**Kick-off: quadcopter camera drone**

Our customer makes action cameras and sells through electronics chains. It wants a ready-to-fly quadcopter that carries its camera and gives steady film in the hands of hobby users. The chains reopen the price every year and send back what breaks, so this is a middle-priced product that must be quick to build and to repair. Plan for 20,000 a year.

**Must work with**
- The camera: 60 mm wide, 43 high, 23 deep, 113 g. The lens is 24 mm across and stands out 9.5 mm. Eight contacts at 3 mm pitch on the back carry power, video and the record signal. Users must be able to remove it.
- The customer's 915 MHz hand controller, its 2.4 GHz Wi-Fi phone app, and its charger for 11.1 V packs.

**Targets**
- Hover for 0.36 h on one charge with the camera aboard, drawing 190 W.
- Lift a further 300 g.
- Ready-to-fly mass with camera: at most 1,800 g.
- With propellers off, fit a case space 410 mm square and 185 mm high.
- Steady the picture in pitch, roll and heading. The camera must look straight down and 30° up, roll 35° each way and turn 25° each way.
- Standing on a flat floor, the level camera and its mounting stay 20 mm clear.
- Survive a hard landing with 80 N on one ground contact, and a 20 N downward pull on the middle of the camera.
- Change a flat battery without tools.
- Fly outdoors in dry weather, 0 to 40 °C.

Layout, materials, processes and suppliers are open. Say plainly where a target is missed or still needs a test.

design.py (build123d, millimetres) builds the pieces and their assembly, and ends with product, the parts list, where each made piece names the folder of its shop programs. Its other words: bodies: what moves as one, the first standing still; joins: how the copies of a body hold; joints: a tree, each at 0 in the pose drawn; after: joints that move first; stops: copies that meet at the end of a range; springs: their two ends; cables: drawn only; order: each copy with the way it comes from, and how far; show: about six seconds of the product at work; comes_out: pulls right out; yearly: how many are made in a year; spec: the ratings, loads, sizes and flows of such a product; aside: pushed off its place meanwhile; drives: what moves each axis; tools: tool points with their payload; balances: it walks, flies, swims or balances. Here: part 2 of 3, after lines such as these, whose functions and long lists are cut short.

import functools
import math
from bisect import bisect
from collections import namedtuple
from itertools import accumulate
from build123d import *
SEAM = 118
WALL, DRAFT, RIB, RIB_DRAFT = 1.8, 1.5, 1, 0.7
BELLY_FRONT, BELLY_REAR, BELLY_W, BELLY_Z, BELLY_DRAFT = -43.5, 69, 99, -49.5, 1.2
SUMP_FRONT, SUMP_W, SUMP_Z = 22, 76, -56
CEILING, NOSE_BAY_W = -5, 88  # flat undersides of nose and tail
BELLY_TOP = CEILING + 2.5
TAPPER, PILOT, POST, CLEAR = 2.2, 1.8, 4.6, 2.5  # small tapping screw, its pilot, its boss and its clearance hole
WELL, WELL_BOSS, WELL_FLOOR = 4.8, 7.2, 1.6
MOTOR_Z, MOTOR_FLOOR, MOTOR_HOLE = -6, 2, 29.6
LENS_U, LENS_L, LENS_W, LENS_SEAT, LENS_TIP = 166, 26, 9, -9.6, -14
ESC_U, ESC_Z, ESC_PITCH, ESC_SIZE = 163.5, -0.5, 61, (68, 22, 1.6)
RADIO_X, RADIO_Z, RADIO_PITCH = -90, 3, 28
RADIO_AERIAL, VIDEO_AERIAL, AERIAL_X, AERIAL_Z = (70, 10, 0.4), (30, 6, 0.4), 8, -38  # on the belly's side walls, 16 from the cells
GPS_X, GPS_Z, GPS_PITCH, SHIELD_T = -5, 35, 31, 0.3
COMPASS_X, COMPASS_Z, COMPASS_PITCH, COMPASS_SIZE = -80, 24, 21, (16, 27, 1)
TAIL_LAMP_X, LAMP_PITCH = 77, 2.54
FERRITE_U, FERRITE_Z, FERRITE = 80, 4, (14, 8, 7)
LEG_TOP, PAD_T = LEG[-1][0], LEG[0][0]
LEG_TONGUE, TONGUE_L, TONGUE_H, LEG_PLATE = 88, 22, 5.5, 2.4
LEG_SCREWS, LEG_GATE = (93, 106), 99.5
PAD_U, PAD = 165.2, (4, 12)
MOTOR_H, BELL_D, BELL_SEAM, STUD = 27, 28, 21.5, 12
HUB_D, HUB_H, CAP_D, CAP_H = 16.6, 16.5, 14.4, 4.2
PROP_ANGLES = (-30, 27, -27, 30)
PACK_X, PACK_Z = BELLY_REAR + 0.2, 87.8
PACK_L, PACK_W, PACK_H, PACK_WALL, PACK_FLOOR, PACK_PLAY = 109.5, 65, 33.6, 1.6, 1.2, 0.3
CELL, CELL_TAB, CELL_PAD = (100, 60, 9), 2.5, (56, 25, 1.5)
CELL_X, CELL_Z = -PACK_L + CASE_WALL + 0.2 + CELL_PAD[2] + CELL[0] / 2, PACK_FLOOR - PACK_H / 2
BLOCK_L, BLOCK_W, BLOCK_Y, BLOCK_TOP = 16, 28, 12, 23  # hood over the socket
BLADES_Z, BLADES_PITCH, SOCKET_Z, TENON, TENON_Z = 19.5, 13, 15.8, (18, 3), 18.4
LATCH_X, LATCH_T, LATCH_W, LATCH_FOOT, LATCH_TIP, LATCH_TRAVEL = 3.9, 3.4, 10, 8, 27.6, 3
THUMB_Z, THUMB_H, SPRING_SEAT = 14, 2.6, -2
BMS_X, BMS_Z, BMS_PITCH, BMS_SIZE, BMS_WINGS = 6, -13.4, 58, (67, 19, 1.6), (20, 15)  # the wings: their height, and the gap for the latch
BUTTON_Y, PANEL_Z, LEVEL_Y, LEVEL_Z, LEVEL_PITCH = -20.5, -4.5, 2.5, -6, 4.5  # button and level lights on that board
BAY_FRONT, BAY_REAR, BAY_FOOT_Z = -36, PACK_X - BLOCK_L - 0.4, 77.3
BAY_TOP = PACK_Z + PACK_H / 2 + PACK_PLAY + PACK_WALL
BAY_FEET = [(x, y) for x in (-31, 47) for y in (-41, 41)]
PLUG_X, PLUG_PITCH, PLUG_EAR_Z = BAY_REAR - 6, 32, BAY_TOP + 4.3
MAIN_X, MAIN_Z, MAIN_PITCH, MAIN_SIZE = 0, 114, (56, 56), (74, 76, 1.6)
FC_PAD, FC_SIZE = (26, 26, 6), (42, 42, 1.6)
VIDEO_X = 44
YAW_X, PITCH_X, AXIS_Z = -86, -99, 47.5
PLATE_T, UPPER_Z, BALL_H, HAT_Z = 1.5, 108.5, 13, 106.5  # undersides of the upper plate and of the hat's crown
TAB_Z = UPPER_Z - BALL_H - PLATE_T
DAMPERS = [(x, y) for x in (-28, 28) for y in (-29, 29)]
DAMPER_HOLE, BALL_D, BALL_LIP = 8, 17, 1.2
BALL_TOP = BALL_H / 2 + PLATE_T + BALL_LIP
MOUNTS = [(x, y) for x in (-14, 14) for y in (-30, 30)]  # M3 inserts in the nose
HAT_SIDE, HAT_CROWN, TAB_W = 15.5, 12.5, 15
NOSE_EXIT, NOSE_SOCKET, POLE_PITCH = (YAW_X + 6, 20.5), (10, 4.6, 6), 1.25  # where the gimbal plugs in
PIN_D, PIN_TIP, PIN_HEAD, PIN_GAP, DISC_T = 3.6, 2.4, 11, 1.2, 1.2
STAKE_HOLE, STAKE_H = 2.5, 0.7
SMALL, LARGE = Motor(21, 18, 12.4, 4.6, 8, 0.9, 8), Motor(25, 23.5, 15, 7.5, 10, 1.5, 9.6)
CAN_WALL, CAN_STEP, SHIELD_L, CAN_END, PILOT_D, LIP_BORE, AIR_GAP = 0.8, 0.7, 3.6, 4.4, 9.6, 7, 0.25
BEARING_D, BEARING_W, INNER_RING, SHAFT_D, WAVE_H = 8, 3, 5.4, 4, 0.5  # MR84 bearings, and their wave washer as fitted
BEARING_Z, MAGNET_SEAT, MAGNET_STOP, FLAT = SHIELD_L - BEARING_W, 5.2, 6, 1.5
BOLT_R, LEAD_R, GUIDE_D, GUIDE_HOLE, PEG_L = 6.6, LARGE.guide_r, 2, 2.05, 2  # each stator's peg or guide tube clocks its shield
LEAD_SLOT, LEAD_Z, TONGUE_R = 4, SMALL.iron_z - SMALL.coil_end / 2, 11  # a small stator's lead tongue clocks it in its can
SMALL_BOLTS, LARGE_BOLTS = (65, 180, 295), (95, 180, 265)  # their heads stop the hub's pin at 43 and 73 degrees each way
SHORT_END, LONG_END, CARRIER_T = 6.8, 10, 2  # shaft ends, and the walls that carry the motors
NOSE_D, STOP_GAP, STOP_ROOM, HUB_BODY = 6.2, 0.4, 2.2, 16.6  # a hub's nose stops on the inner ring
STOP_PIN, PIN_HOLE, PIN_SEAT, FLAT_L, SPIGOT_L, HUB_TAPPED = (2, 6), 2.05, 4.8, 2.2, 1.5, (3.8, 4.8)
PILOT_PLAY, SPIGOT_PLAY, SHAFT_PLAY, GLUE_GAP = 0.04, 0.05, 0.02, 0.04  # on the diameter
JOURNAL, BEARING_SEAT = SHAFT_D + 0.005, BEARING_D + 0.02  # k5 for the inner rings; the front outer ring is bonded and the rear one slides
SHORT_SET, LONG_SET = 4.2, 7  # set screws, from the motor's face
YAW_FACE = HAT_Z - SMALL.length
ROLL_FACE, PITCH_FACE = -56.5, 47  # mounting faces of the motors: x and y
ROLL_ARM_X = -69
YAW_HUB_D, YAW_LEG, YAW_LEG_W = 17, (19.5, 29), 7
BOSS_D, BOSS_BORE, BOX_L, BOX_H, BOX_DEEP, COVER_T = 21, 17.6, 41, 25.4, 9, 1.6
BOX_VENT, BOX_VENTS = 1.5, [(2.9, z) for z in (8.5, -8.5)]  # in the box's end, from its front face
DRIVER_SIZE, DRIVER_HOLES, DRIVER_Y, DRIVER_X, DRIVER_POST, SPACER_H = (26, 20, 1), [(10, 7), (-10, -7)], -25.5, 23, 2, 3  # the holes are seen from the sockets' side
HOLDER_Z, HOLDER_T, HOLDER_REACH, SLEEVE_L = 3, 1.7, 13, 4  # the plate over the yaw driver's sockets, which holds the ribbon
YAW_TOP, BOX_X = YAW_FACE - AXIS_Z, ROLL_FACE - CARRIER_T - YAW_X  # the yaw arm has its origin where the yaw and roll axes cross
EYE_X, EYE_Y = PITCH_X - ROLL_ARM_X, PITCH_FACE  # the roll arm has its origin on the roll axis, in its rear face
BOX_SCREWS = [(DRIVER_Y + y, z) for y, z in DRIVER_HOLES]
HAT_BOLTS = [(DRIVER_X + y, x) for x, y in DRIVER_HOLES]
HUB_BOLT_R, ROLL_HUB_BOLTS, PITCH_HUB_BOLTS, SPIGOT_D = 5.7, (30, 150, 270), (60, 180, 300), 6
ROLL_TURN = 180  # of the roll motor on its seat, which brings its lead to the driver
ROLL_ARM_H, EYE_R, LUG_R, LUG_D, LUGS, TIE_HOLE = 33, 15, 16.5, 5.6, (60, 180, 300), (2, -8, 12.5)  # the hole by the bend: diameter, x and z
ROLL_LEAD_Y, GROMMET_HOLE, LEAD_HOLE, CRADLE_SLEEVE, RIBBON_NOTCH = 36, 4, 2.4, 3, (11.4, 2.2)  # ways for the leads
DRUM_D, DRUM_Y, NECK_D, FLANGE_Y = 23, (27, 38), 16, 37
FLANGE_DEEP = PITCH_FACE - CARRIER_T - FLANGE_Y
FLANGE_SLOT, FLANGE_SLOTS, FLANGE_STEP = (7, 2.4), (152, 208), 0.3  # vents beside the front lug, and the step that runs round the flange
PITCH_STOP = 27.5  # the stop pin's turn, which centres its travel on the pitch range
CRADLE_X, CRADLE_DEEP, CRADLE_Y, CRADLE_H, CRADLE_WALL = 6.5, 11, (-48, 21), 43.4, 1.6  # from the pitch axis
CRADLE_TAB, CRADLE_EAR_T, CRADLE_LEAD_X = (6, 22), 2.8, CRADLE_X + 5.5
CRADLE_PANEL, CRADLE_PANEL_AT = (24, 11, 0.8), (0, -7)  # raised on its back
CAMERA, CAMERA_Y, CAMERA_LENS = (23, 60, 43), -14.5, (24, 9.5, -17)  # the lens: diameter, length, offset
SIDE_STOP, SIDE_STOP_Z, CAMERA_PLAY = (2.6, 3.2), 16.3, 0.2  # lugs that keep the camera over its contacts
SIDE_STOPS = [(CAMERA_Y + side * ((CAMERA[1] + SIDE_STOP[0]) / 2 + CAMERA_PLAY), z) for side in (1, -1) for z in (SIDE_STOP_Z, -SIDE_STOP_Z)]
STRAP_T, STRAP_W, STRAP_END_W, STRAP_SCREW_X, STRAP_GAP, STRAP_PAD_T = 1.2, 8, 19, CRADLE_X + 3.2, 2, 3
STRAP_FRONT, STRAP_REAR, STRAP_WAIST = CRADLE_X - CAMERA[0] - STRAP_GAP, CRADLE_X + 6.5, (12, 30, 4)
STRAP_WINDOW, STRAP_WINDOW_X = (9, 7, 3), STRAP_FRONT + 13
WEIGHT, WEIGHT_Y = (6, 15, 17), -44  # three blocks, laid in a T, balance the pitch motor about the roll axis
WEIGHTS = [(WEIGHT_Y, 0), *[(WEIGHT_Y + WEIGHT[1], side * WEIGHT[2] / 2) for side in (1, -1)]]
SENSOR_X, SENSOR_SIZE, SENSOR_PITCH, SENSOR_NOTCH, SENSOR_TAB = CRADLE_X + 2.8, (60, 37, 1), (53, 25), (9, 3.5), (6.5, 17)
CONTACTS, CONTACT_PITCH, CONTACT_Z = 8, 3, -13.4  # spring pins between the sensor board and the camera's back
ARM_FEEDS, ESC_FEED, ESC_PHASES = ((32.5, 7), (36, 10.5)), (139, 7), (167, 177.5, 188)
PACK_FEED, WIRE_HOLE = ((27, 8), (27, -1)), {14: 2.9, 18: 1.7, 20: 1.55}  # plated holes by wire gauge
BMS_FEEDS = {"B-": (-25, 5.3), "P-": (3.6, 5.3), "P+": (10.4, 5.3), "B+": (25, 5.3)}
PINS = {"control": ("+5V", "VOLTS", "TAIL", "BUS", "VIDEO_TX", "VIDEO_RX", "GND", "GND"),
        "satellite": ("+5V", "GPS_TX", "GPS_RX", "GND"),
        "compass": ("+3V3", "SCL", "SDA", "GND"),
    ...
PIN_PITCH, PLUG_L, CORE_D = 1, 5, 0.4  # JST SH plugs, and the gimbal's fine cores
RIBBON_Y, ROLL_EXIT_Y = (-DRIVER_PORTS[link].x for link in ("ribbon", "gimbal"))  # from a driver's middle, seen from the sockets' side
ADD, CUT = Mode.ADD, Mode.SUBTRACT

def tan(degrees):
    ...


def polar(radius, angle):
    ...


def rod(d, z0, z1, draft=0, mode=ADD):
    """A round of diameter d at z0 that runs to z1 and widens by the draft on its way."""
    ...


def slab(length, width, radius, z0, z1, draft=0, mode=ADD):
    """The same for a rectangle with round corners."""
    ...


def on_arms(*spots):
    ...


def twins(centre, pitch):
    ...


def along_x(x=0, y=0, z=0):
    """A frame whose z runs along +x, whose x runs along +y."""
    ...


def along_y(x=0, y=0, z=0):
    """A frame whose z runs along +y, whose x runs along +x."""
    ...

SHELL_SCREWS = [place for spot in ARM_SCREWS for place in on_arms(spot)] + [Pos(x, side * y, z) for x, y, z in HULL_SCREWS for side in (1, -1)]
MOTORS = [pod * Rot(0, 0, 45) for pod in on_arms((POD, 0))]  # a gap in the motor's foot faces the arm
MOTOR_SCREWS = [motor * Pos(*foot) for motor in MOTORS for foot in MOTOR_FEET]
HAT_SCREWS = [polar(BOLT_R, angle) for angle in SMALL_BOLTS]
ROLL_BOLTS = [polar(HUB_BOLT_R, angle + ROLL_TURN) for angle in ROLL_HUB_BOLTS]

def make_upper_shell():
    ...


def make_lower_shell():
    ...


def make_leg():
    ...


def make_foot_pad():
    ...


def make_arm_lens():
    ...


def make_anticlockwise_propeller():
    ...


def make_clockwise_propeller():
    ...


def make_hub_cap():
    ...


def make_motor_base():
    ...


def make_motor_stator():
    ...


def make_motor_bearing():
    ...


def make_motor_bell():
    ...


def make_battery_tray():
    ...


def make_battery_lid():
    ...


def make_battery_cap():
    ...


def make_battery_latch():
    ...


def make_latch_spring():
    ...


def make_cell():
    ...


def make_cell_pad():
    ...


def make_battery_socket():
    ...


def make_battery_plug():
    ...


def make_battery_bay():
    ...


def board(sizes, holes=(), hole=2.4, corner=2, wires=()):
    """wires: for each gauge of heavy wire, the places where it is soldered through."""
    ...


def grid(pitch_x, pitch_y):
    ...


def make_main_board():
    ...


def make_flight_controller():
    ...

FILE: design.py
def make_speed_controller():
    return board(ESC_SIZE, twins(0, ESC_PITCH), wires=[(18, [(ESC_FEED[0] - ESC_U, side * ESC_FEED[1]) for side in (1, -1)]), (20, [(u - ESC_U, 0) for u in ESC_PHASES])])


def make_compass_board():
    return board(COMPASS_SIZE, [(0, COMPASS_PITCH / 2), (0, -COMPASS_PITCH / 2)])


def make_battery_board():
    """Two wings, either side of the latch, spread the heat of its switches and fuses."""
    (length, width, thick), (rise, gap) = BMS_SIZE, BMS_WINGS
    with BuildPart() as bare:
        with Locations((0, rise / 2)):
            slab(length, width + rise, 3, 0, thick)
        with Locations((0, width / 2 + rise)):
            slab(gap, 2 * rise, 1, 0, thick, mode=CUT)
        for d, places in ((2.4, twins(0, BMS_PITCH)), (WIRE_HOLE[14], BMS_FEEDS.values())):
            with Locations(*places):
                rod(d, 0, thick, mode=CUT)
    return bare.part


def make_gimbal_driver():
    """Its chips are on top and its sockets underneath."""
    return board(DRIVER_SIZE, [(-x, y) for x, y in DRIVER_HOLES], 2.2)


def make_sensor_board():
    with BuildPart() as bare:
        add(board(SENSOR_SIZE, grid(*SENSOR_PITCH), 2.2, 5))
        with Locations((-SENSOR_SIZE[0] / 2, 0)):  # covers the cradle's side pocket
            slab(2 * SENSOR_TAB[0], SENSOR_TAB[1], 1.5, 0, SENSOR_SIZE[2])
        with GridLocations(0, SENSOR_SIZE[1], 1, 2):  # room for the strap's bosses
            slab(SENSOR_NOTCH[0], 2 * SENSOR_NOTCH[1], 1, 0, SENSOR_SIZE[2], mode=CUT)
    return bare.part


def make_camera_contacts():
    """The pins are shown pressed in by the camera; free, they stand 0.7 further out."""
    with BuildPart() as block:
        slab(CONTACTS * CONTACT_PITCH, 2.6, 0.4, 0, 1.1)
        with GridLocations(CONTACT_PITCH, 0, CONTACTS, 1):
            rod(1, 1.1, SENSOR_X - SENSOR_SIZE[2] - CRADLE_X)
        fillet(block.edges().group_by(Axis.Z)[-1], 0.3)
    return block.part


def make_controller_pad():
    with BuildPart() as pad:
        with BuildSketch():
            RectangleRounded(FC_PAD[0], FC_PAD[1], 3)
        extrude(amount=FC_PAD[2])
    return pad.part


def make_satellite_shield():
    return board((60, 50, SHIELD_T), grid(GPS_PITCH, GPS_PITCH), CLEAR, 8)


def make_satellite_module():
    with BuildPart() as module:
        add(board((38, 38, 1.6), grid(GPS_PITCH, GPS_PITCH)))
        slab(25, 25, 2, 1.6, 5.6)  # ceramic patch
        with Locations((16.5, 0)):  # socket
            slab(4.5, 10, 0, 1.6, 4.8)
    return module.part


def make_receiver():
    with BuildPart() as module:
        add(board((20, RADIO_PITCH + 7, 1), [(0, RADIO_PITCH / 2), (0, -RADIO_PITCH / 2)]))
        slab(17, 20, 0.5, 1, 4.5)
    return module.part


def make_video_module():
    with BuildPart() as module:
        slab(32, 44, 1, 0, 1.2)
        slab(28, 32, 0.5, 1.2, 4.4)
    return module.part


def make_radio_aerial():
    return board(RADIO_AERIAL, corner=1)


def make_video_aerial():
    return board(VIDEO_AERIAL, corner=1)


def make_ferrite_ring():
    with BuildPart() as ring:
        rod(FERRITE[0], -FERRITE[2] / 2, FERRITE[2] / 2)
        rod(FERRITE[1], -FERRITE[2] / 2, FERRITE[2] / 2, mode=CUT)
        fillet(ring.edges().filter_by(GeomType.CIRCLE), 0.6)
    return ring.part


def make_tail_lamp():
    with BuildPart() as lamp:
        rod(5, 0, 8.6)
        fillet(lamp.edges().group_by(Axis.Z)[-1], 2.49)
        rod(5.8, 0, 1)
        with GridLocations(LAMP_PITCH, 0, 2, 1):
            slab(0.5, 0.5, 0, 0, -4)
    return lamp.part


def make_gimbal_socket():
    """Its flange lies on z = 0, and two catches spring out under the panel."""
    length, width, deep = NOSE_SOCKET
    with BuildPart() as socket:
        slab(length + 3, width + 2.4, 0.5, 0, 1)
        slab(length, width, 0, 0, -deep)
        with Locations((0, 0, -WALL - 0.1)):
            slab(length + 1.4, 2, 0, 0, -2, -20)
        slab(length - 1.2, width - 1.2, 0, -1, -deep, mode=CUT)
    return socket.part


def make_gimbal_plug():
    length, width, deep = NOSE_SOCKET
    with BuildPart() as plug:
        slab(length - 1.16, width - 1.16, 0, -1, -deep)
        slab(length, width, 0, -deep, -deep - 2)
    return plug.part


def make_battery_switch():
    with BuildPart() as switch:
        slab(6, 6, 0, 0, 3.1)
        slab(5.7, 5.7, 0, 3.1, 3.5)
        with GridLocations(4.56, 4.56, 2, 2):
            rod(0.84, 3.5, 3.7)
        rod(3.7, 2.2, 3.5, mode=CUT)
        with BuildSketch(Plane.XZ.offset(2.25), Plane.XZ.offset(-2.25)), Locations(Rot(), Rot(0, 180, 0)):  # terminals
            Polygon((2.7, 1), (3.4, 1), (3.4, 0), (4.5, 0), (4.5, 0.3), (3.7, 0.3), (3.7, 1.3), (2.7, 1.3), align=None)
        extrude(amount=0.35, both=True)
    return switch.part


def make_battery_button():
    with BuildPart() as button:
        rod(3.5, 2.7, 9.5)
        chamfer(button.edges().group_by(Axis.Z)[-1], 0.15)
    return button.part


# ---- Gimbal base. The plates have their origin on the yaw axis.

def upper_plate_outline():
    with BuildSketch() as outline:
        RectangleRounded(82, 78, 16)
        RectangleRounded(38, 49, 5, mode=CUT)
        RectangleRounded(2 * DAMPERS[-1][0] + TAB_W + 2, 2 * (HAT_SIDE + PLATE_T) + 3, 2, mode=CUT)  # the hat rides up into this window
        with Locations(DAMPERS):
            Circle(DAMPER_HOLE / 2, mode=CUT)
        with Locations(MOUNTS):
            Circle(1.7, mode=CUT)
    return outline.sketch


def make_upper_plate():
    with BuildPart() as plate:
        extrude(upper_plate_outline(), PLATE_T)
    return plate.part


def lower_plate_outline(reach):
    """Seen from above, with its damper holes so far out."""
    with BuildSketch() as outline:
        Rectangle(2 * DAMPERS[-1][0], 2 * HAT_CROWN)
        with GridLocations(2 * DAMPERS[-1][0], 0, 2, 1):
            SlotCenterToCenter(2 * reach, TAB_W, rotation=90)
        fillet(outline.vertices().filter_by(lambda v: abs(abs(v.Y) - HAT_CROWN) < 0.01), 1)
        with GridLocations(2 * DAMPERS[-1][0], 2 * reach, 2, 2):
            Circle(DAMPER_HOLE / 2, mode=CUT)
    return outline.sketch


def make_lower_plate():
    drop, t = TAB_Z - HAT_Z, PLATE_T
    with BuildPart() as plate:
        with BuildSketch(Plane.YZ) as hat:
            half = [(HAT_SIDE, 0), (HAT_SIDE, drop), (45, drop), (45, drop + t), (HAT_SIDE + t, drop + t), (HAT_SIDE + t, t)]
            Polygon(*half, *[(-y, z) for y, z in half[::-1]], align=None)
            for corners, radius in ((half[0::4], t), (half[1::4], 2 * t)):
                fillet(hat.vertices().filter_by(lambda v: any(math.dist((abs(v.X), v.Y), c) < 0.01 for c in corners)), radius)
        extrude(amount=40, both=True)
        extrude(lower_plate_outline(DAMPERS[-1][1]), 20, both=True, mode=Mode.INTERSECT)
        with Locations(HAT_SCREWS + HAT_BOLTS):
            rod(2.2, 0, t, mode=CUT)
    return plate.part


def ball_room():
    with BuildPart() as room:
        with BuildSketch(Plane.XZ):
            with BuildLine():
                Polyline((2.6, BALL_H / 2 - 1.4), (2.6, 12), (0, 12), (0, -12), (2.6, -12), (2.6, 1.4 - BALL_H / 2))
                ThreePointArc((2.6, 1.4 - BALL_H / 2), (BALL_D / 2 - 1.8, 0), (2.6, BALL_H / 2 - 1.4))
            make_face()
        revolve(axis=Axis.Z)
    return room.part


def make_damper_ball():
    neck = BALL_H / 2 + PLATE_T
    with BuildPart() as ball:
        with BuildSketch(Plane.XZ):
            with BuildLine():
                end = [(5.6, BALL_H / 2), (DAMPER_HOLE / 2, BALL_H / 2), (DAMPER_HOLE / 2, neck), (5.6, neck), (5.2, BALL_TOP), (0, BALL_TOP)]
                Polyline(*end, *[(r, -z) for r, z in end[::-1]])
                ThreePointArc((5.6, -BALL_H / 2), (BALL_D / 2, 0), (5.6, BALL_H / 2))
            make_face()
        revolve(axis=Axis.Z)
        add(ball_room(), mode=CUT)
    return ball.part


def damper_pin_moulding(tip):
    with BuildPart() as pin:
        rod(PIN_HEAD, -BALL_TOP - PIN_GAP, -BALL_TOP - PIN_GAP - DISC_T, -15)
        rod(PIN_D, BALL_TOP, -BALL_TOP - PIN_GAP, RIB_DRAFT)
        rod(PIN_TIP, BALL_TOP, BALL_TOP + tip)
    return pin.part


def make_damper_pin():
    with BuildPart() as pin:
        add(damper_pin_moulding(DISC_T))
        rod(STAKE_HOLE, BALL_TOP + DISC_T - STAKE_H, BALL_TOP + DISC_T, 45)  # staked hot into the washer's countersink
    return pin.part


def make_damper_washer():
    with BuildPart() as washer:
        rod(PIN_HEAD - 1, 0, DISC_T)
        rod(STAKE_HOLE, 0, DISC_T, mode=CUT)
        rod(STAKE_HOLE, DISC_T - STAKE_H, DISC_T, 45, CUT)
    return washer.part


def make_board_spacer():
    with BuildPart() as spacer:
        rod(4, 0, SPACER_H)
        rod(2.2, 0, SPACER_H, mode=CUT)
    return spacer.part


# ---- Gimbal motors: z = 0 on the mounting face

def motor_can(motor):
    bore, floor = motor.d - 2 * CAN_WALL, motor.length - CAN_END
    with BuildPart() as can:
        rod(motor.d, 1, motor.length)
        chamfer(can.edges().group_by(Axis.Z)[-1], 0.5)
        rod(bore, 1, motor.iron_z + motor.stack, mode=CUT)
        rod(bore - 2 * CAN_STEP, 1, floor, mode=CUT)
        rod(BEARING_SEAT, floor, floor + BEARING_W + WAVE_H, mode=CUT)
        for d in (bore, BEARING_SEAT):
            chamfer(can.edges().filter_by(GeomType.CIRCLE).filter_by(lambda e: abs(e.radius - d / 2) < 0.01).sort_by(Axis.Z)[0], 0.3)
    return can.part


def make_small_can():
    with BuildPart() as can:
        add(motor_can(SMALL))
        with Locations(HAT_SCREWS):
            rod(2, SMALL.length - CAN_END, SMALL.length, mode=CUT)
        with Locations((SMALL.d / 2, 0)):
            slab(4, LEAD_SLOT, 0, 0, SMALL.iron_z + 0.1, mode=CUT)
    return can.part


def make_large_can():
    return motor_can(LARGE)


def motor_shield(motor, bolts, guide_deep):
    with BuildPart() as shield:
        rod(motor.d, 0, 1)
        rod(motor.d - 2 * CAN_WALL - GLUE_GAP, 0, SHIELD_L)
        rod(BEARING_SEAT, BEARING_Z, SHIELD_L, mode=CUT)
        chamfer(shield.edges().group_by(Axis.Z)[-1], 0.3)
        rod(PILOT_D - PILOT_PLAY, -1, 0)
        chamfer(shield.edges().group_by(Axis.Z)[0], 0.3)
        rod(LIP_BORE, -1, 1, mode=CUT)
        with Locations([polar(BOLT_R, angle) for angle in bolts]):
            rod(1.6, 0, SHIELD_L, mode=CUT)
        with Locations((motor.guide_r, 0)):
            rod(GUIDE_HOLE, SHIELD_L - guide_deep, SHIELD_L, mode=CUT)
    return shield.part


def make_small_shield():
    return motor_shield(SMALL, SMALL_BOLTS, PEG_L + 0.2)


def make_large_shield():
    return motor_shield(LARGE, LARGE_BOLTS, SHIELD_L)


def motor_shaft(motor, end, set_z):
    floor = motor.length - CAN_END
    with BuildPart() as shaft:
        rod(JOURNAL, BEARING_Z, floor + BEARING_W)
        rod(SHAFT_D - SHAFT_PLAY, -end, BEARING_Z)
        chamfer(shaft.edges().group_by(Axis.Z)[0] + shaft.edges().group_by(Axis.Z)[-1], 0.3)
        rod(MAGNET_SEAT - GLUE_GAP, SHIELD_L, floor)
        rod(MAGNET_STOP, motor.iron_z + motor.stack, floor - 0.3)
        with Locations((-FLAT - 1, 0, -set_z)):  # the set screw stands in this notch, so that a slack one can't drop the camera
            Box(2, SHAFT_D, FLAT_L, mode=CUT)
    return shaft.part


def make_yaw_shaft():
    return motor_shaft(SMALL, SHORT_END, SHORT_SET)


def make_roll_shaft():
    return motor_shaft(SMALL, LONG_END, LONG_SET)


def make_pitch_shaft():
    return motor_shaft(LARGE, LONG_END, LONG_SET)


def gimbal_stator(motor):
    d, front, back = motor.d - 2 * CAN_WALL - GLUE_GAP, motor.iron_z, motor.iron_z + motor.stack
    with BuildPart() as stator:
        rod(d, front, back)
        chamfer(stator.edges().group_by(Axis.Z)[-1], 0.2)
        rod(d - 2 * CAN_STEP - 0.4, front - motor.coil_end, back + motor.coil_end)  # coil ends; the Hall sensors sit in the slots
        rod(motor.rotor + 2 * AIR_GAP, 0, motor.length, mode=CUT)
        with PolarLocations(motor.rotor / 2, 9, 20):
            slab(3, 0.8, 0, front, back, mode=CUT)
    return stator.part


def gimbal_magnet(motor):
    with BuildPart() as magnet:
        rod(motor.rotor, motor.iron_z, motor.iron_z + motor.stack)
        rod(MAGNET_SEAT, 0, motor.length, mode=CUT)
        chamfer(magnet.edges().filter_by(GeomType.CIRCLE), 0.2)
    return magnet.part


def make_small_stator():
    front = SMALL.iron_z - SMALL.coil_end
    with BuildPart() as stator:
        add(gimbal_stator(SMALL))
        with Locations((TONGUE_R - 1.5, 0)):  # the leads come out of this tongue
            slab(3, LEAD_SLOT - 0.1, 0, front, SMALL.iron_z)
        with Locations((SMALL.guide_r, 0)):
            rod(GUIDE_D, SHIELD_L - PEG_L, SMALL.iron_z)
        chamfer(stator.edges().group_by(Axis.Z)[0], 0.3)
    return stator.part


def make_large_stator():
    with BuildPart() as stator:
        add(gimbal_stator(LARGE))
        with Locations((LEAD_R, 0)):  # the leads come out of this tube
            rod(GUIDE_D, -CARRIER_T, LARGE.iron_z)
            chamfer(stator.edges().group_by(Axis.Z)[0], 0.2)
            rod(GUIDE_D - 0.6, -CARRIER_T, LARGE.iron_z - LARGE.coil_end, mode=CUT)
    return stator.part


def make_small_magnet():
    return gimbal_magnet(SMALL)


def make_large_magnet():
    return gimbal_magnet(LARGE)


def ring(outside, bore, width):
    with BuildPart() as part:
        rod(outside, 0, width)
        rod(bore, 0, width, mode=CUT)
    return part.part


def make_bearing_outer():
    return ring(BEARING_D, INNER_RING + 0.3, BEARING_W)


def make_bearing_inner():
    return ring(INNER_RING, SHAFT_D, BEARING_W)


def make_wave_washer():
    """Three waves, shown pressed to their fitted height."""
    thick, rise = 0.1, (WAVE_H - 0.1) / 2
    rims = [Edge.make_spline([(*polar(d / 2, angle), rise * (1 + math.cos(math.radians(3 * angle)))) for angle in range(0, 360, 10)], periodic=True) for d in (BEARING_D - 0.1, 6.4)]
    with BuildPart() as washer:
        add(Solid.extrude(Face.make_surface_from_curves(*rims), (0, 0, thick)))
    return washer.part


# ---- Gimbal arms. Hubs are built in the frame of their motor.

def hub_holes(shoulder, set_z, end, stop_angle=0):
    """Shaft bore, stop pin and set screw."""
    rod(SHAFT_D, BEARING_Z, -end, mode=CUT)
    with Locations(polar(BOLT_R, stop_angle)):
        rod(PIN_HOLE, -shoulder, -shoulder - PIN_SEAT, mode=CUT)
    with Locations(along_x(0, 0, -set_z)):
        rod(2, 0, -12, mode=CUT)


def output_hub(length, steps, stop_angle, bolts):
    shoulder = CARRIER_T + STOP_ROOM
    with BuildPart() as hub:
        rod(NOSE_D, BEARING_Z, -shoulder)
        chamfer(hub.edges().group_by(Axis.Z)[-1], (NOSE_D - INNER_RING) / 2)
        rod(HUB_BODY, -shoulder, -steps[0][1])
        for d, start, end in steps[1:]:
            rod(d, -start, -end)
        rod(SPIGOT_D - SPIGOT_PLAY, -length, -length - SPIGOT_L)
        chamfer(hub.edges().group_by(Axis.Z)[0], 0.3)
        hub_holes(shoulder, LONG_SET, length + SPIGOT_L, stop_angle)
        with Locations([polar(HUB_BOLT_R, angle) for angle in bolts]):
            rod(2, -length, HUB_TAPPED[0] - length, mode=CUT)
            rod(1.6, -length, HUB_TAPPED[1] - length, mode=CUT)
    return hub.part


def make_roll_hub():
    return output_hub(ROLL_FACE - ROLL_ARM_X, [(HUB_BODY, ROLL_FACE - ROLL_ARM_X)], 0, ROLL_HUB_BOLTS)


def make_pitch_hub():
    drum, neck = PITCH_FACE - DRUM_Y[1], PITCH_FACE - DRUM_Y[0]
    with BuildPart() as hub:
        add(output_hub(PITCH_FACE - CRADLE_Y[1], [(HUB_BODY, drum), (DRUM_D, drum, neck), (NECK_D, neck, PITCH_FACE - CRADLE_Y[1])], PITCH_STOP, PITCH_HUB_BOLTS))
        with Locations((LEAD_R, 0)):  # way for the cradle's lead
            rod(LEAD_HOLE, -drum, -neck, mode=CUT)
    return hub.part


def box_outline(inset):
    """The driver box, seen along the roll axis."""
    with BuildSketch() as outline:
        with Locations((-BOX_L / 2 + inset / 2, 0)):
            Rectangle(BOX_L - inset, BOX_H - 2 * inset)
        Circle(BOX_H / 2 - inset)
        fillet(outline.vertices().group_by(Axis.X)[0], 3 - inset)
    return outline.sketch.face()


def box_slice(inset, z):
    return box_outline(inset).outer_wire().moved(Pos(0, 0, z))


@functools.cache
def yaw_arm_casting():
    bottom, top = YAW_TOP - SHORT_END, YAW_TOP - STOP_ROOM
    with BuildPart() as arm:
        with BuildSketch(Plane.XZ) as side:
            Polygon((5, bottom + 0.2), (YAW_LEG[0], bottom + 0.2), (YAW_LEG[0], 9.6), (YAW_LEG[1], 9.6), (YAW_LEG[1], top + 1.5), (16, top + 1.5), (12, top - 0.2), (5, top - 0.2), align=None)
            fillet(side.vertices().group_by(Axis.X)[-1].sort_by(Axis.Y)[-1], 5)
            fillet(side.vertices().filter_by(lambda v: v.X == YAW_LEG[0] and v.Y > 20), 2)
        extrude(amount=YAW_LEG_W / 2, both=True, taper=2)
        with Locations([Location(Plane((sum(YAW_LEG) / 2, 0, 24.5), x_dir=(1, 0, 0), z_dir=(0, way, 0))) for way in (1, -1)]):
            slab(4, 16, 1.5, 0.9, YAW_LEG_W, 6, CUT)
        with BuildSketch(Plane.XZ):
            r = YAW_HUB_D / 2
            Polygon((0, bottom - 0.3), (r - 2.4, bottom), (r, bottom + 2), (r, top), (NOSE_D / 2, top), (INNER_RING / 2, YAW_TOP + BEARING_Z), (0, YAW_TOP + BEARING_Z), align=None)
        revolve(axis=Axis.Z)
        with Locations(along_x(BOX_X)):
            add(Solid.make_loft([box_slice(0, 0), box_slice(0.25, BOX_DEEP)], ruled=True))
            rod(BOSS_D, 0, ROLL_ARM_X + 0.5 - YAW_X - BOX_X, -DRAFT)
            rod(BOSS_BORE, 0, -12, 2.5, CUT)
            add(Solid.make_loft([box_slice(1.95, CARRIER_T), box_slice(1.55, BOX_DEEP)], ruled=True), mode=CUT)
            with Locations(BOX_SCREWS):
                rod(4, CARRIER_T + DRIVER_POST, CARRIER_T, 5)
            with Locations((DRIVER_Y + RIBBON_Y, BOX_H / 2 - 1)):  # ways for the ribbon and the roll lead
                slab(RIBBON_NOTCH[0], 4, 0, BOX_DEEP - RIBBON_NOTCH[1], BOX_DEEP, 4, CUT)
            with Locations((DRIVER_Y + ROLL_EXIT_Y, 1 - BOX_H / 2)):
                slab(RIBBON_NOTCH[1], 4, 0, BOX_DEEP - RIBBON_NOTCH[1], BOX_DEEP, 4, CUT)
            rod(PILOT_D - 0.5, 0, CARRIER_T, 3, CUT)
    return arm.part


def make_yaw_arm():
    with BuildPart() as arm:
        add(yaw_arm_casting())
        with Locations((0, 0, YAW_TOP)):
            hub_holes(STOP_ROOM, SHORT_SET, 8)
        with Locations(along_x(BOX_X)):
            rod(PILOT_D, 0, CARRIER_T, mode=CUT)
            with Locations([polar(BOLT_R, angle + ROLL_TURN) for angle in SMALL_BOLTS]):
                rod(1.8, 0, CARRIER_T, mode=CUT)
            with Locations(BOX_SCREWS):
                rod(2, 0, CARRIER_T + DRIVER_POST, mode=CUT)
        with Locations(along_y(ROLL_FACE - LONG_SET - YAW_X)):  # for the roll hub's key
            rod(3, 7, 12, mode=CUT)
        with Locations([along_y(BOX_X + x, -BOX_L, z) for x, z in BOX_VENTS]):
            rod(BOX_VENT, 0, 3, mode=CUT)
    return arm.part


def make_box_cover():
    board_top = CARRIER_T + DRIVER_POST + DRIVER_SIZE[2] - BOX_DEEP
    with BuildPart() as cover:
        extrude(box_outline(0.25), COVER_T)
        rod(SMALL.d + 0.4, 0, COVER_T, mode=CUT)
        with Locations(BOX_SCREWS):
            rod(4.2, board_top, 0, 1)
            rod(2.2, board_top, COVER_T, mode=CUT)
    return cover.part


def make_ribbon_holder():
    """z = 0 on the yaw driver's socket side."""
    (length, width, _), top = DRIVER_SIZE, HOLDER_Z + HOLDER_T
    with BuildPart() as holder:
        with Locations((0, (HOLDER_REACH - width / 2) / 2)):
            slab(length, HOLDER_REACH + width / 2, 2, HOLDER_Z, top)
        with Locations((RIBBON_Y, HOLDER_REACH - RIBBON_NOTCH[1] / 2 - 0.6)):
            slab(RIBBON_NOTCH[0] + 2.4, RIBBON_NOTCH[1] + 1.2, 0.5, top, top + 1.6)
        with Locations((RIBBON_Y, HOLDER_REACH)):
            slab(RIBBON_NOTCH[0], 2 * RIBBON_NOTCH[1], 0.8, HOLDER_Z, top + 1.6, mode=CUT)
        with Locations(DRIVER_HOLES):
            rod(4.2, 0, HOLDER_Z, 1)
            rod(2.2, 0, top, mode=CUT)
    return holder.part


def roll_root_outline(end):
    """The root of the roll arm, from its hub to end."""
    with BuildSketch() as outline:
        Circle(10)
        Polygon((0, -10), (8, -10), (34, -ROLL_ARM_H / 2), (end, -ROLL_ARM_H / 2), (end, ROLL_ARM_H / 2), (34, ROLL_ARM_H / 2), (8, 10), (0, 10), align=None)
        fillet(outline.vertices().filter_by(lambda v: 5 < v.X < 35), 12)
        with Locations((ROLL_LEAD_Y, 0)):
            Circle(GROMMET_HOLE / 2, mode=CUT)
    return outline.sketch


def flange_outline(grow=0):
    with BuildSketch() as outline:
        Circle(EYE_R + grow)
        with PolarLocations(LUG_R - 1.5, 3, LUGS[0]):
            SlotCenterToCenter(3, LUG_D + 2 * grow)
        fillet(outline.vertices().filter_by(lambda v: abs(math.hypot(v.X, v.Y) - EYE_R - grow) < 0.01 and abs(v.Y) > 0.1), 1.5 - grow)
    return outline.sketch


def roll_eye_outline(end):
    """The eye of the roll arm, about the pitch axis, as far back as end."""
    with BuildSketch() as outline:
        add(flange_outline())
        Polygon((LUG_R / 2, -ROLL_ARM_H / 2), (end, -ROLL_ARM_H / 2), (end, ROLL_ARM_H / 2), (LUG_R / 2, ROLL_ARM_H / 2), align=None)
    return outline.sketch

def make_roll_arm():
    t = CARRIER_T
    with BuildPart() as arm:
        with BuildSketch(Plane.XY.offset(-ROLL_ARM_H / 2)):  # the bend
            with Locations((-2 * t, EYE_Y - 2 * t)):
                Circle(2 * t)
                Circle(t, mode=CUT)
                Rectangle(2 * t, 2 * t, align=Align.MIN, mode=Mode.INTERSECT)
        extrude(amount=ROLL_ARM_H)
        extrude(along_x(-t) * roll_root_outline(EYE_Y - 2 * t), t, dir=(1, 0, 0))
        extrude(along_y(EYE_X, EYE_Y - t) * roll_eye_outline(-EYE_X - 2 * t), t, dir=(0, 1, 0))
        with Locations(along_x(-t)):
            rod(SPIGOT_D, 0, t, mode=CUT)
            with Locations(ROLL_BOLTS):
                rod(2.2, 0, t, mode=CUT)
                rod(4.5, 0, 1.2, -45, CUT)
        with Locations(along_y(EYE_X, EYE_Y - t)):
            rod(PILOT_D, 0, t, mode=CUT)
            with Locations([polar(BOLT_R, angle) for angle in LARGE_BOLTS]):
                rod(1.8, 0, t, mode=CUT)
            with Locations([polar(LUG_R, angle) for angle in LUGS]):
                rod(2, 0, t, mode=CUT)
            with Locations((LEAD_R, 0)):
                rod(GUIDE_HOLE, 0, t, mode=CUT)
        with Locations(along_y(TIE_HOLE[1], EYE_Y - t, TIE_HOLE[2])):
            rod(TIE_HOLE[0], 0, t, mode=CUT)
    return arm.part


def make_grommet():
    with BuildPart() as grommet:
        rod(GROMMET_HOLE + 1.6, -0.8, CARRIER_T + 0.8)
        fillet(grommet.edges().filter_by(GeomType.CIRCLE), 0.4)
        rod(GROMMET_HOLE + 2, 0, CARRIER_T, mode=CUT)
        rod(GROMMET_HOLE, 0, CARRIER_T)
        rod(LEAD_HOLE, -1, CARRIER_T + 1, mode=CUT)
    return grommet.part


def make_lead_sleeve():
    return ring(RIBBON_NOTCH[1], 1.1, SLEEVE_L)


def make_cradle_sleeve():
    return ring(CRADLE_SLEEVE, LEAD_HOLE, 3.2)


def make_ribbon_sleeve():
    with BuildPart() as sleeve:
        slab(*RIBBON_NOTCH[::-1], 0.8, 0, SLEEVE_L)
        slab(1, len(PINS["ribbon"]) * PIN_PITCH, 0.4, 0, SLEEVE_L, mode=CUT)
    return sleeve.part


def pitch_cover_room():
    with BuildPart() as room:
        rod(2 * EYE_R - 3, 0, 1.4 - FLANGE_DEEP, -DRAFT)
        with Locations((EYE_R - 1, 0)):  # way for the lead
            slab(5, 5, 0, 0, -5.4, -2)
        with Locations([Rot(0, 0, angle) * Pos(EYE_R - 1, 0) for angle in FLANGE_SLOTS]):
            slab(4, FLANGE_SLOT[0], 0, 0, -FLANGE_SLOT[1], -2)
    return room.part


def make_pitch_cover():
    with BuildPart() as cover:
        extrude(flange_outline(), -FLANGE_DEEP / 2, taper=DRAFT)
        extrude(flange_outline(-FLANGE_STEP), -FLANGE_DEEP, taper=DRAFT)
        add(pitch_cover_room(), mode=CUT)
        rod(DRUM_D + 0.8, 0, -FLANGE_DEEP, mode=CUT)
        with Locations([polar(LUG_R, angle) for angle in LUGS]):
            rod(2.2, 0, -FLANGE_DEEP, RIB_DRAFT, CUT)
    return cover.part


def cradle_slice(x, inset, trim=0, side=0):
    """The cradle's outline at x; trim takes more off its top and bottom, side off the ear's side."""
    (near, far), (tab_l, tab_h), top = CRADLE_Y, CRADLE_TAB, CRADLE_H / 2 - inset - trim
    half = [(far - inset - side, top - 5), (far - 4 - inset, top), (near + 3 + inset, top), (near + inset, top - 3), (near + inset, tab_h / 2 + 1.5 - inset), (near - tab_l + inset, tab_h / 2 - inset)]
    shape = Face(Wire.make_polygon([*half, *[(y, -z) for y, z in half[::-1]]]))
    return shape.fillet_2d(1.2, shape.vertices()).outer_wire().moved(along_x(x))


def cradle_room():
    side = CRADLE_EAR_T + CRADLE_X * tan(DRAFT) - CRADLE_WALL + 0.05
    with BuildPart() as room:
        add(Solid.make_loft([cradle_slice(CRADLE_X + deep, CRADLE_WALL + more, trim, side) for deep, more, trim in ((0, 0, 0), (5.4, 0.3, 0), (CRADLE_DEEP - CRADLE_WALL, 0.5, 2))], ruled=True))
        with Locations(along_x(0, CAMERA_Y)):
            with GridLocations(*SENSOR_PITCH, 2, 2):
                rod(4.4, SENSOR_X, CRADLE_X + CRADLE_DEEP, 3, CUT)
            with GridLocations(0, CRADLE_H - 4, 1, 2):
                slab(6, 7, 1.5, CRADLE_X, CRADLE_X + CRADLE_DEEP, 3, CUT)
        with Locations([along_x(CRADLE_X, *spot) for spot in SIDE_STOPS]):
            slab(*SIDE_STOP, 0.6, 0, CRADLE_DEEP, 2, CUT)
    return room.part


@functools.cache
def cradle_casting():
    with BuildPart() as cradle:
        add(Solid.make_loft([cradle_slice(CRADLE_X, 0), cradle_slice(CRADLE_X + 6, 0.16), cradle_slice(CRADLE_X + CRADLE_DEEP, 0.3, 3)], ruled=True))
        add(cradle_room(), mode=CUT)
        with BuildPart() as ear:
            with BuildSketch(Plane.XZ.offset(-CRADLE_Y[1])):
                Circle(9)
                Polygon((-2, -8.7), (CRADLE_X, -12), (CRADLE_X, 12), (-2, 8.7), align=None)
            extrude(amount=CRADLE_EAR_T + 1)
            with BuildSketch(Plane.XY):  # draft on its inner face
                inner = CRADLE_Y[1] - CRADLE_EAR_T
                Polygon((-12, inner + 12 * tan(DRAFT)), (-12, 15), (12, 15), (12, inner - 12 * tan(DRAFT)), align=None)
            extrude(amount=15, both=True, mode=CUT)
        with Locations([along_x(CRADLE_X, CAMERA_Y + side * 19, -CAMERA[2] / 2 - 0.9) for side in (1, -1)]):  # ledges under the camera
            slab(14, 1.8, 0, 0, -3, -2)
            with Locations((0, 0.4)):  # their roots reach into the wall
                slab(14, 2.6, 0, 0, 5.5, -2)
        with Locations([along_x(CRADLE_X, *spot) for spot in SIDE_STOPS]):
            slab(*SIDE_STOP, 0.6, 0, -2.5, -2)
        with Locations(along_x(CRADLE_X + CRADLE_DEEP, *CRADLE_PANEL_AT)):
            slab(*CRADLE_PANEL[:2], 3, 0, CRADLE_PANEL[2], -20)
    return cradle.part


def make_cradle():
    with BuildPart() as cradle:
        add(cradle_casting())
        with Locations(along_y(0, CRADLE_Y[1])):
            rod(SPIGOT_D, 0, -4, mode=CUT)
            with Locations([polar(HUB_BOLT_R, angle) for angle in PITCH_HUB_BOLTS]):
                rod(2.2, 0, -4, mode=CUT)
                rod(2.1, 1.2 - CRADLE_EAR_T, -0.3 - CRADLE_EAR_T, 45, CUT)
            with Locations((CRADLE_LEAD_X, 0)):  # way for the lead
                rod(CRADLE_SLEEVE + 0.05, 0, -4, mode=CUT)
        with Locations(along_x(SENSOR_X, CAMERA_Y)), GridLocations(*SENSOR_PITCH, 2, 2):
            rod(2, 0, 4.5, mode=CUT)
            rod(1.6, 0, 5.6, mode=CUT)
        with Locations((STRAP_SCREW_X, CAMERA_Y)):
            rod(2, -CRADLE_H, CRADLE_H, mode=CUT)
    return cradle.part


def make_balance_weight():
    with BuildPart() as weight:
        Box(*WEIGHT)
    return weight.part


def make_camera_strap():
    with BuildPart() as strap:
        with BuildSketch(Plane.XZ):
            for grow, mode in ((STRAP_T, ADD), (0, CUT)):
                with Locations((STRAP_FRONT + 30, 0)):
                    RectangleRounded(60 + 2 * grow, CRADLE_H + 2 * grow, STRAP_T + grow, mode=mode)
        extrude(amount=STRAP_END_W / 2, both=True)
        with BuildSketch():
            with Locations((STRAP_REAR - 30, 0)):
                RectangleRounded(60, STRAP_END_W, 3)
            with Locations((STRAP_SCREW_X, 0)):
                Circle(1.1, mode=CUT)
            with Locations((STRAP_WINDOW_X, 0)):
                RectangleRounded(*STRAP_WINDOW, mode=CUT)
        extrude(amount=30, both=True, mode=Mode.INTERSECT)
        with Locations([along_x(STRAP_FRONT, side * (STRAP_W + STRAP_WAIST[0]) / 2) for side in (1, -1)]):
            slab(*STRAP_WAIST, -3, 1, mode=CUT)
    return strap.part


def make_strap_pad():
    with BuildPart() as pad:
        with BuildSketch():
            RectangleRounded(STRAP_W - 1, 30, 1.5)
        extrude(amount=STRAP_PAD_T)
    return pad.part


def make_camera():
    """Built with z toward its front."""
    deep, wide, high = CAMERA
    with BuildPart() as camera:
        slab(wide, high, 3, 0, deep)
        fillet(camera.edges().group_by(Axis.Z)[-1], 1.5)
        with Locations((-CAMERA_LENS[2], 0)):
            rod(CAMERA_LENS[0], deep - 1, deep + CAMERA_LENS[1])
            chamfer(camera.edges().group_by(Axis.Z)[-1], 0.8)
            rod(CAMERA_LENS[0] - 5, deep + CAMERA_LENS[1], deep + CAMERA_LENS[1] - 1.5, -45, CUT)
            rod(11, deep + CAMERA_LENS[1] - 1.5, deep + CAMERA_LENS[1] - 0.6, -50)
        with Locations((-17, 9)):  # status window
            slab(15, 12, 1, deep - 0.5, deep, mode=CUT)
        with Locations((-17, -10)):  # mode button
            rod(9, deep, deep + 0.8)
        with Locations((0, CONTACT_Z)):  # contact pads, flush in a recess of its back
            slab(CONTACTS * CONTACT_PITCH + 1, 4, 1, 0, 0.3, mode=CUT)
            with GridLocations(CONTACT_PITCH, 0, CONTACTS, 1):
                slab(2.2, 2.6, 0.3, 0, 0.3)
        with Locations(along_y(-17, high / 2, deep / 2)):  # shutter button
            rod(10, 0, 0.9)
    return camera.part


# ---- Standard fasteners

def screw(d, length, head, height):
    with BuildPart() as part:
        rod(head, 0, height)
        fillet(part.edges().group_by(Axis.Z)[-1], 0.45 * height)
        rod(d, 0, -length)
        chamfer(part.edges().group_by(Axis.Z)[0], 0.12 * d)
        with PolarLocations(0, 2, 0, 180):
            slab(0.5 * head, 0.12 * head, 0, 0.4 * height, height, mode=CUT)
    return part.part


def hexagon(across, z):
    return Face(Wire.make_polygon([(*polar(across / math.sqrt(3), 60 * k), z) for k in range(6)]))


def cap_screw(length):
    with BuildPart() as part:
        rod(3, 0, 1.6)
        rod(1.6, 0, -length)
        extrude(hexagon(1.5, 0.7), 1, mode=CUT)
    return part.part


def countersunk_screw(length):
    with BuildPart() as part:
        rod(4.48, 0, -1.24, -45)
        rod(2, 0, -length)
        extrude(hexagon(1.3, -0.9), 1, mode=CUT)
    return part.part


def make_nut():
    with BuildPart() as nut:
        extrude(hexagon(4, 0), 1.6)
        rod(2, 0, 1.6, mode=CUT)
    return nut.part


def make_set_screw():
    with BuildPart() as part:
        rod(2, 0, -4)
        chamfer(part.edges().group_by(Axis.Z)[0], 0.24)
        extrude(hexagon(0.9, -1.2), 1.2, mode=CUT)
    return part.part


def make_stop_pin():
    with BuildPart() as pin:
        rod(STOP_PIN[0], 0, STOP_PIN[1])
        chamfer(pin.edges().filter_by(GeomType.CIRCLE), 0.2)
    return pin.part


def make_insert():
    with BuildPart() as insert:
        rod(4, 0, -4)
        rod(3, 0, -4, mode=CUT)
    return insert.part


# ---- Places

SHELL, FLIP = Pos(0, 0, SEAM), Rot(180, 0, 0)
PACK = Pos(PACK_X, 0, PACK_Z)
NOSE_PORT = Pos(*NOSE_EXIT, SEAM + CEILING + WALL)
YAW_MOTOR = Pos(YAW_X, 0, YAW_FACE)
ROLL_MOTOR = along_x(ROLL_FACE, 0, AXIS_Z) * Rot(0, 0, ROLL_TURN)
PITCH_MOTOR = along_y(PITCH_X, PITCH_FACE, AXIS_Z)
SMALL_MOTORS = YAW_MOTOR, ROLL_MOTOR
ROTORS = [Pos(pod.position.X, pod.position.Y, SEAM + MOTOR_Z) * Rot(0, 0, angle) for pod, angle in zip(MOTORS, PROP_ANGLES)]
CLOCKWISE, ANTICLOCKWISE = ROTORS[0::2], ROTORS[1::2]
BELLY_SIDE = BELLY_W / 2 - WALL - (BELLY_TOP - AERIAL_Z) * tan(BELLY_DRAFT)
RADIO_WALL, VIDEO_WALL = (Pos(AERIAL_X, side * BELLY_SIDE, SEAM + AERIAL_Z) * Rot(side * (90 - BELLY_DRAFT), 0, 0) for side in (-1, 1))
BALLS = [Pos(YAW_X + x, y, UPPER_Z - BALL_H / 2) for x, y in DAMPERS]
# The drivers' socket sides, and the boards themselves, whose chips face the metal behind them
YAW_SOCKETS = Location(Plane((YAW_X + DRIVER_X, 0, HAT_Z - SPACER_H - DRIVER_SIZE[2]), x_dir=(0, 1, 0), z_dir=(0, 0, -1)))
ROLL_SOCKETS = along_x(ROLL_FACE + DRIVER_POST + DRIVER_SIZE[2], DRIVER_Y, AXIS_Z)
YAW_DRIVER, ROLL_DRIVER = (side * Rot(0, 180, 0) for side in (YAW_SOCKETS, ROLL_SOCKETS))
BOX_RIM = along_x(YAW_X + BOX_X + BOX_DEEP, 0, AXIS_Z)
# Lower ends of the sleeves that grip the moving leads
HOLDER_SLEEVE = Pos(YAW_SOCKETS.position + Vector(HOLDER_REACH - RIBBON_NOTCH[1] / 2, RIBBON_Y, -HOLDER_Z - SLEEVE_L))
BOX_SLEEVE, EXIT_SLEEVE = (Pos(BOX_RIM.position + Vector(-RIBBON_NOTCH[1] / 2, DRIVER_Y + y, z)) for y, z in ((RIBBON_Y, BOX_H / 2 - 1.6), (ROLL_EXIT_Y, 1.6 - BOX_H / 2 - SLEEVE_L)))
CRADLE = Pos(PITCH_X, 0, AXIS_Z)
SENSOR = CRADLE * along_x(SENSOR_X - SENSOR_SIZE[2], CAMERA_Y)
BMS = PACK * along_x(BMS_X, 0, BMS_Z)
MAIN_TOP = MAIN_Z + MAIN_SIZE[2]
FC_Z = MAIN_TOP + FC_PAD[2]
MAIN, FC, COMPASS = Pos(MAIN_X, 0, MAIN_Z), Pos(MAIN_X, 0, FC_Z), Pos(COMPASS_X, 0, SEAM + COMPASS_Z) * FLIP
GPS_UNDER = SEAM + GPS_Z - 1.6
# Each gimbal motor: its frame, its can's length, its set screw's place, its hub's shoulder and its stop pin's angle.
GIMBAL = [(YAW_MOTOR, SMALL.length, SHORT_SET, STOP_ROOM, 0), (ROLL_MOTOR, SMALL.length, LONG_SET, CARRIER_T + STOP_ROOM, 0), (PITCH_MOTOR, LARGE.length, LONG_SET, CARRIER_T + STOP_ROOM, PITCH_STOP)]
BEARINGS = [motor * Pos(0, 0, z) for motor, length, *_ in GIMBAL for z in (BEARING_Z, length - CAN_END)]


def in_arms(*spots):
    return [SHELL * place for place in on_arms(*spots)]


def at_height(spots, z):
    return [(x, y, z) for x, y in spots]


if __name__ == "__main__":
    tapper, leg_screw, arm_screw, cradle_screw = screw(TAPPER, 6.5, 4.2, 1.8), screw(2.9, 9.5, 5.5, 2.4), countersunk_screw(5), countersunk_screw(6)
    m3x5, m3x6, m2x4, m2x5, m2x10, m2x12 = *(screw(3, length, 5.6, 2.4) for length in (5, 6)), *(screw(2, length, 4, 1.6) for length in (4, 5, 10, 12))
    stop_screw, motor_screw, nut, set_screw, stop_pin, insert = cap_screw(3), cap_screw(5), make_nut(), make_set_screw(), make_stop_pin(), make_insert()
    leg, pad, lens, esc, ferrite = make_leg(), make_foot_pad(), make_arm_lens(), make_speed_controller(), make_ferrite_ring()
    base, stator, motor_bearing, bell, cap = make_motor_base(), make_motor_stator(), make_motor_bearing(), make_motor_bell(), make_hub_cap()
    clockwise, anticlockwise, cell = make_clockwise_propeller(), make_anticlockwise_propeller(), make_cell()
    ball, pin, washer, spacer, driver = make_damper_ball(), make_damper_pin(), make_damper_washer(), make_board_spacer(), make_gimbal_driver()
    can, shield, small_stator, small_magnet = make_small_can(), make_small_shield(), make_small_stator(), make_small_magnet()
    outer, inner, wave, ribbon_sleeve, weight = make_bearing_outer(), make_bearing_inner(), make_wave_washer(), make_ribbon_sleeve(), make_balance_weight()
    assembly = Compound(children=[
        SHELL * make_lower_shell(),  # Lower shell-1
        SHELL * make_upper_shell(),  # Upper shell-1
        *[SHELL * place * Pos(0, 0, -WELL_FLOOR) * FLIP * tapper for place in SHELL_SCREWS],  # Shell screw
        *[place * leg for place in on_arms((0, 0))],  # Leg
        *[place * pad for place in on_arms((PAD_U, 0))],  # Foot pad
        *[place * FLIP * leg_screw for place in on_arms(*[(u, 0, LEG_TOP - LEG_PLATE) for u in LEG_SCREWS])],  # Leg screw
        *[place * lens for place in in_arms((LENS_U, 0))],  # Arm lens
        *[place * esc for place in in_arms((ESC_U, 0, ESC_Z))],  # Speed controller
        *[place * tapper for place in in_arms(*at_height(twins(ESC_U, ESC_PITCH), ESC_Z + ESC_SIZE[2]))],  # Controller screw
        *[place * along_x() * ferrite for place in in_arms((FERRITE_U, 0, FERRITE_Z))],  # Ferrite ring
        *[SHELL * place * Pos(0, 0, MOTOR_Z) * base for place in MOTORS],  # Motor base
        *[SHELL * place * Pos(0, 0, MOTOR_Z) * stator for place in MOTORS],  # Motor stator
        *[SHELL * place * Pos(0, 0, MOTOR_Z + z) * motor_bearing for place in MOTORS for z in (1.6, 17)],  # Motor bearing
        *[place * bell for place in CLOCKWISE],  # Left-hand motor bell
        *[place * bell for place in ANTICLOCKWISE],  # Right-hand motor bell
        *[SHELL * place * Pos(0, 0, MOTOR_Z - MOTOR_FLOOR) * FLIP * m3x5 for place in MOTOR_SCREWS],  # Motor screw
        *[place * Pos(0, 0, MOTOR_H) * clockwise for place in CLOCKWISE],  # Clockwise propeller
        *[place * Pos(0, 0, MOTOR_H) * anticlockwise for place in ANTICLOCKWISE],  # Anticlockwise propeller
        *[place * Pos(0, 0, MOTOR_H + HUB_H) * cap for place in CLOCKWISE],  # Black hub cap
        *[place * Pos(0, 0, MOTOR_H + HUB_H) * cap for place in ANTICLOCKWISE],  # Grey hub cap
        Pos(0, 0, 0) * make_battery_bay(),  # Battery bay-1
        *[Pos(x, y, BAY_FOOT_Z + PACK_WALL) * tapper for x, y in BAY_FEET],  # Bay screw
        Pos(PLUG_X, BLOCK_Y, BAY_TOP) * make_battery_plug(),  # Battery plug-1
        *[Pos(PLUG_X, y, PLUG_EAR_Z + 1.2) * tapper for y, _ in twins(BLOCK_Y, PLUG_PITCH)],  # Plug screw
        MAIN * make_main_board(),  # Main board-1
        *[Pos(MAIN_X + x, y, MAIN_TOP) * tapper for x, y in grid(*MAIN_PITCH)],  # Main board screw
        Pos(MAIN_X, 0, MAIN_TOP) * make_controller_pad(),  # Damping pad-1
        FC * make_flight_controller(),  # Flight controller-1
        Pos(RADIO_X, 0, SEAM + RADIO_Z) * make_receiver(),  # Receiver-1
        *[Pos(RADIO_X, y, SEAM + RADIO_Z + 1) * tapper for y, _ in twins(0, RADIO_PITCH)],  # Receiver screw
        Pos(VIDEO_X, 0, SEAM + SUMP_Z + WALL) * make_video_module(),  # Video module-1
        VIDEO_WALL * make_video_aerial(),  # Video aerial-1
        RADIO_WALL * make_radio_aerial(),  # Radio aerial-1
        Pos(GPS_X, 0, GPS_UNDER) * make_satellite_module(),  # Satellite module-1
        Pos(GPS_X, 0, GPS_UNDER - SHIELD_T) * make_satellite_shield(),  # Satellite shield-1
        *[Pos(GPS_X + x, y, GPS_UNDER - SHIELD_T) * FLIP * tapper for x, y in grid(GPS_PITCH, GPS_PITCH)],  # Satellite screw
        COMPASS * make_compass_board(),  # Compass board-1
        *[Pos(COMPASS_X, y, SEAM + COMPASS_Z - COMPASS_SIZE[2]) * FLIP * tapper for y, _ in twins(0, COMPASS_PITCH)],  # Compass screw
        along_x(TAIL_LAMP_X, 0, SEAM) * make_tail_lamp(),  # Tail lamp-1
        NOSE_PORT * make_gimbal_socket(),  # Gimbal socket-1
        NOSE_PORT * make_gimbal_plug(),  # Gimbal plug-1
        PACK * make_battery_tray(),  # Battery tray-1
        PACK * make_battery_lid(),  # Battery lid-1
        PACK * along_x() * make_battery_cap(),  # Battery cap-1
        *[PACK * Pos(CELL_X, 0, CELL_Z + k * CELL[2]) * cell for k in range(3)],  # Cell
        PACK * along_x(CELL_X - CELL[0] / 2 - CELL_PAD[2], 0, CELL_Z + 1.5 * CELL[2]) * make_cell_pad(),  # Cell pad-1
        PACK * Pos(0.2 - BLOCK_L, BLOCK_Y, BLADES_Z) * make_battery_socket(),  # Battery socket-1
        BMS * make_battery_board(),  # Battery board-1
        *[BMS * Pos(*spot, BMS_SIZE[2]) * tapper for spot in twins(0, BMS_PITCH)],  # Battery board screw
        BMS * Pos(BUTTON_Y, PANEL_Z, BMS_SIZE[2]) * make_battery_switch(),  # Battery switch-1
        BMS * Pos(BUTTON_Y, PANEL_Z, BMS_SIZE[2]) * make_battery_button(),  # Battery button-1
        PACK * along_x(LATCH_X) * make_battery_latch(),  # Battery latch-1
        PACK * Pos(LATCH_X, 0, SPRING_SEAT) * make_latch_spring(),  # Latch spring-1
        *[Pos(YAW_X + x, y, UPPER_Z + PLATE_T) * FLIP * insert for x, y in MOUNTS],  # Insert
        Pos(YAW_X, 0, UPPER_Z) * make_upper_plate(),  # Upper damper plate-1
        *[Pos(YAW_X + x, y, UPPER_Z) * FLIP * m3x6 for x, y in MOUNTS],  # Gimbal screw
        Pos(YAW_X, 0, HAT_Z) * make_lower_plate(),  # Lower damper plate-1
        *[place * ball for place in BALLS],  # Damper ball
        *[place * pin for place in BALLS],  # Damper pin
        *[place * Pos(0, 0, BALL_TOP) * washer for place in BALLS],  # Damper washer
        *[Pos(YAW_X + x, y, HAT_Z + PLATE_T) * m2x5 for x, y in HAT_SCREWS],  # Yaw motor screw
        *[Pos(YAW_X + x, y, HAT_Z - SPACER_H) * spacer for x, y in HAT_BOLTS],  # Board spacer
        *[place * driver for place in (YAW_DRIVER, ROLL_DRIVER)],  # Gimbal driver board
        YAW_SOCKETS * make_ribbon_holder(),  # Ribbon holder-1
        *[YAW_SOCKETS * Pos(x, y, HOLDER_Z + HOLDER_T) * m2x12 for x, y in DRIVER_HOLES],  # Driver screw
        *[Pos(YAW_X + x, y, HAT_Z + PLATE_T) * nut for x, y in HAT_BOLTS],  # Driver nut
        *[place * can for place in SMALL_MOTORS],  # Small motor can
        *[place * shield for place in SMALL_MOTORS],  # Small end shield
        *[place * small_stator for place in SMALL_MOTORS],  # Small stator
        *[place * small_magnet for place in SMALL_MOTORS],  # Small rotor magnet
        PITCH_MOTOR * make_large_can(),  # Large motor can-1
        PITCH_MOTOR * make_large_shield(),  # Large end shield-1
        PITCH_MOTOR * make_large_stator(),  # Large stator-1
        PITCH_MOTOR * make_large_magnet(),  # Large rotor magnet-1
        YAW_MOTOR * make_yaw_shaft(),  # Yaw shaft-1
        ROLL_MOTOR * make_roll_shaft(),  # Roll shaft-1
        PITCH_MOTOR * make_pitch_shaft(),  # Pitch shaft-1
        *[place * outer for place in BEARINGS],  # Bearing outer ring
        *[place * inner for place in BEARINGS],  # Bearing inner ring
        *[place * Pos(0, 0, BEARING_W) * wave for place in BEARINGS[1::2]],  # Wave washer
        *[motor * along_x(-FLAT - 4, 0, -z) * FLIP * set_screw for motor, _, z, *_ in GIMBAL],  # Set screw
        *[motor * Pos(*polar(BOLT_R, angle), STOP_ROOM - STOP_GAP - shoulder - STOP_PIN[1]) * stop_pin for motor, _, _, shoulder, angle in GIMBAL],  # Stop pin
        *[YAW_MOTOR * Pos(*polar(BOLT_R, angle)) * FLIP * stop_screw for angle in SMALL_BOLTS[0::2]],  # Yaw stop screw
        *[ROLL_MOTOR * Pos(*polar(BOLT_R, angle), -CARRIER_T) * FLIP * motor_screw for angle in SMALL_BOLTS],  # Roll motor screw
        *[PITCH_MOTOR * Pos(*polar(BOLT_R, angle), -CARRIER_T) * FLIP * motor_screw for angle in LARGE_BOLTS],  # Pitch motor screw
        Pos(YAW_X, 0, AXIS_Z) * make_yaw_arm(),  # Yaw arm-1
        *[place * ribbon_sleeve for place in (HOLDER_SLEEVE, BOX_SLEEVE)],  # Ribbon sleeve
        EXIT_SLEEVE * make_lead_sleeve(),  # Lead sleeve-1
        BOX_RIM * make_box_cover(),  # Driver cover-1
        *[BOX_RIM * Pos(y, z, COVER_T) * m2x10 for y, z in BOX_SCREWS],  # Driver cover screw
        ROLL_MOTOR * make_roll_hub(),  # Roll hub-1
        Pos(ROLL_ARM_X, 0, AXIS_Z) * make_roll_arm(),  # Roll arm-1
        *[along_x(ROLL_ARM_X - CARRIER_T, 0, AXIS_Z) * Pos(*spot) * FLIP * arm_screw for spot in ROLL_BOLTS],  # Roll arm screw
        along_x(ROLL_ARM_X - CARRIER_T, ROLL_LEAD_Y, AXIS_Z) * make_grommet(),  # Grommet-1
        PITCH_MOTOR * Pos(0, 0, -CARRIER_T) * make_pitch_cover(),  # Pitch cover-1
        *[PITCH_MOTOR * Pos(*polar(LUG_R, angle), FLANGE_Y - PITCH_FACE) * FLIP * m2x10 for angle in LUGS],  # Pitch cover screw
        PITCH_MOTOR * make_pitch_hub(),  # Pitch hub-1
        CRADLE * make_cradle(),  # Cradle-1
        CRADLE * along_y(CRADLE_LEAD_X, CRADLE_Y[1]) * FLIP * make_cradle_sleeve(),  # Cradle sleeve-1
        *[CRADLE * along_y(0, CRADLE_Y[1] - CRADLE_EAR_T) * Pos(*polar(HUB_BOLT_R, angle)) * FLIP * cradle_screw for angle in PITCH_HUB_BOLTS],  # Cradle screw
        *[CRADLE * Pos(CRADLE_X + CRADLE_DEEP - CRADLE_WALL - WEIGHT[0] / 2, y, z) * weight for y, z in WEIGHTS],  # Balance weight
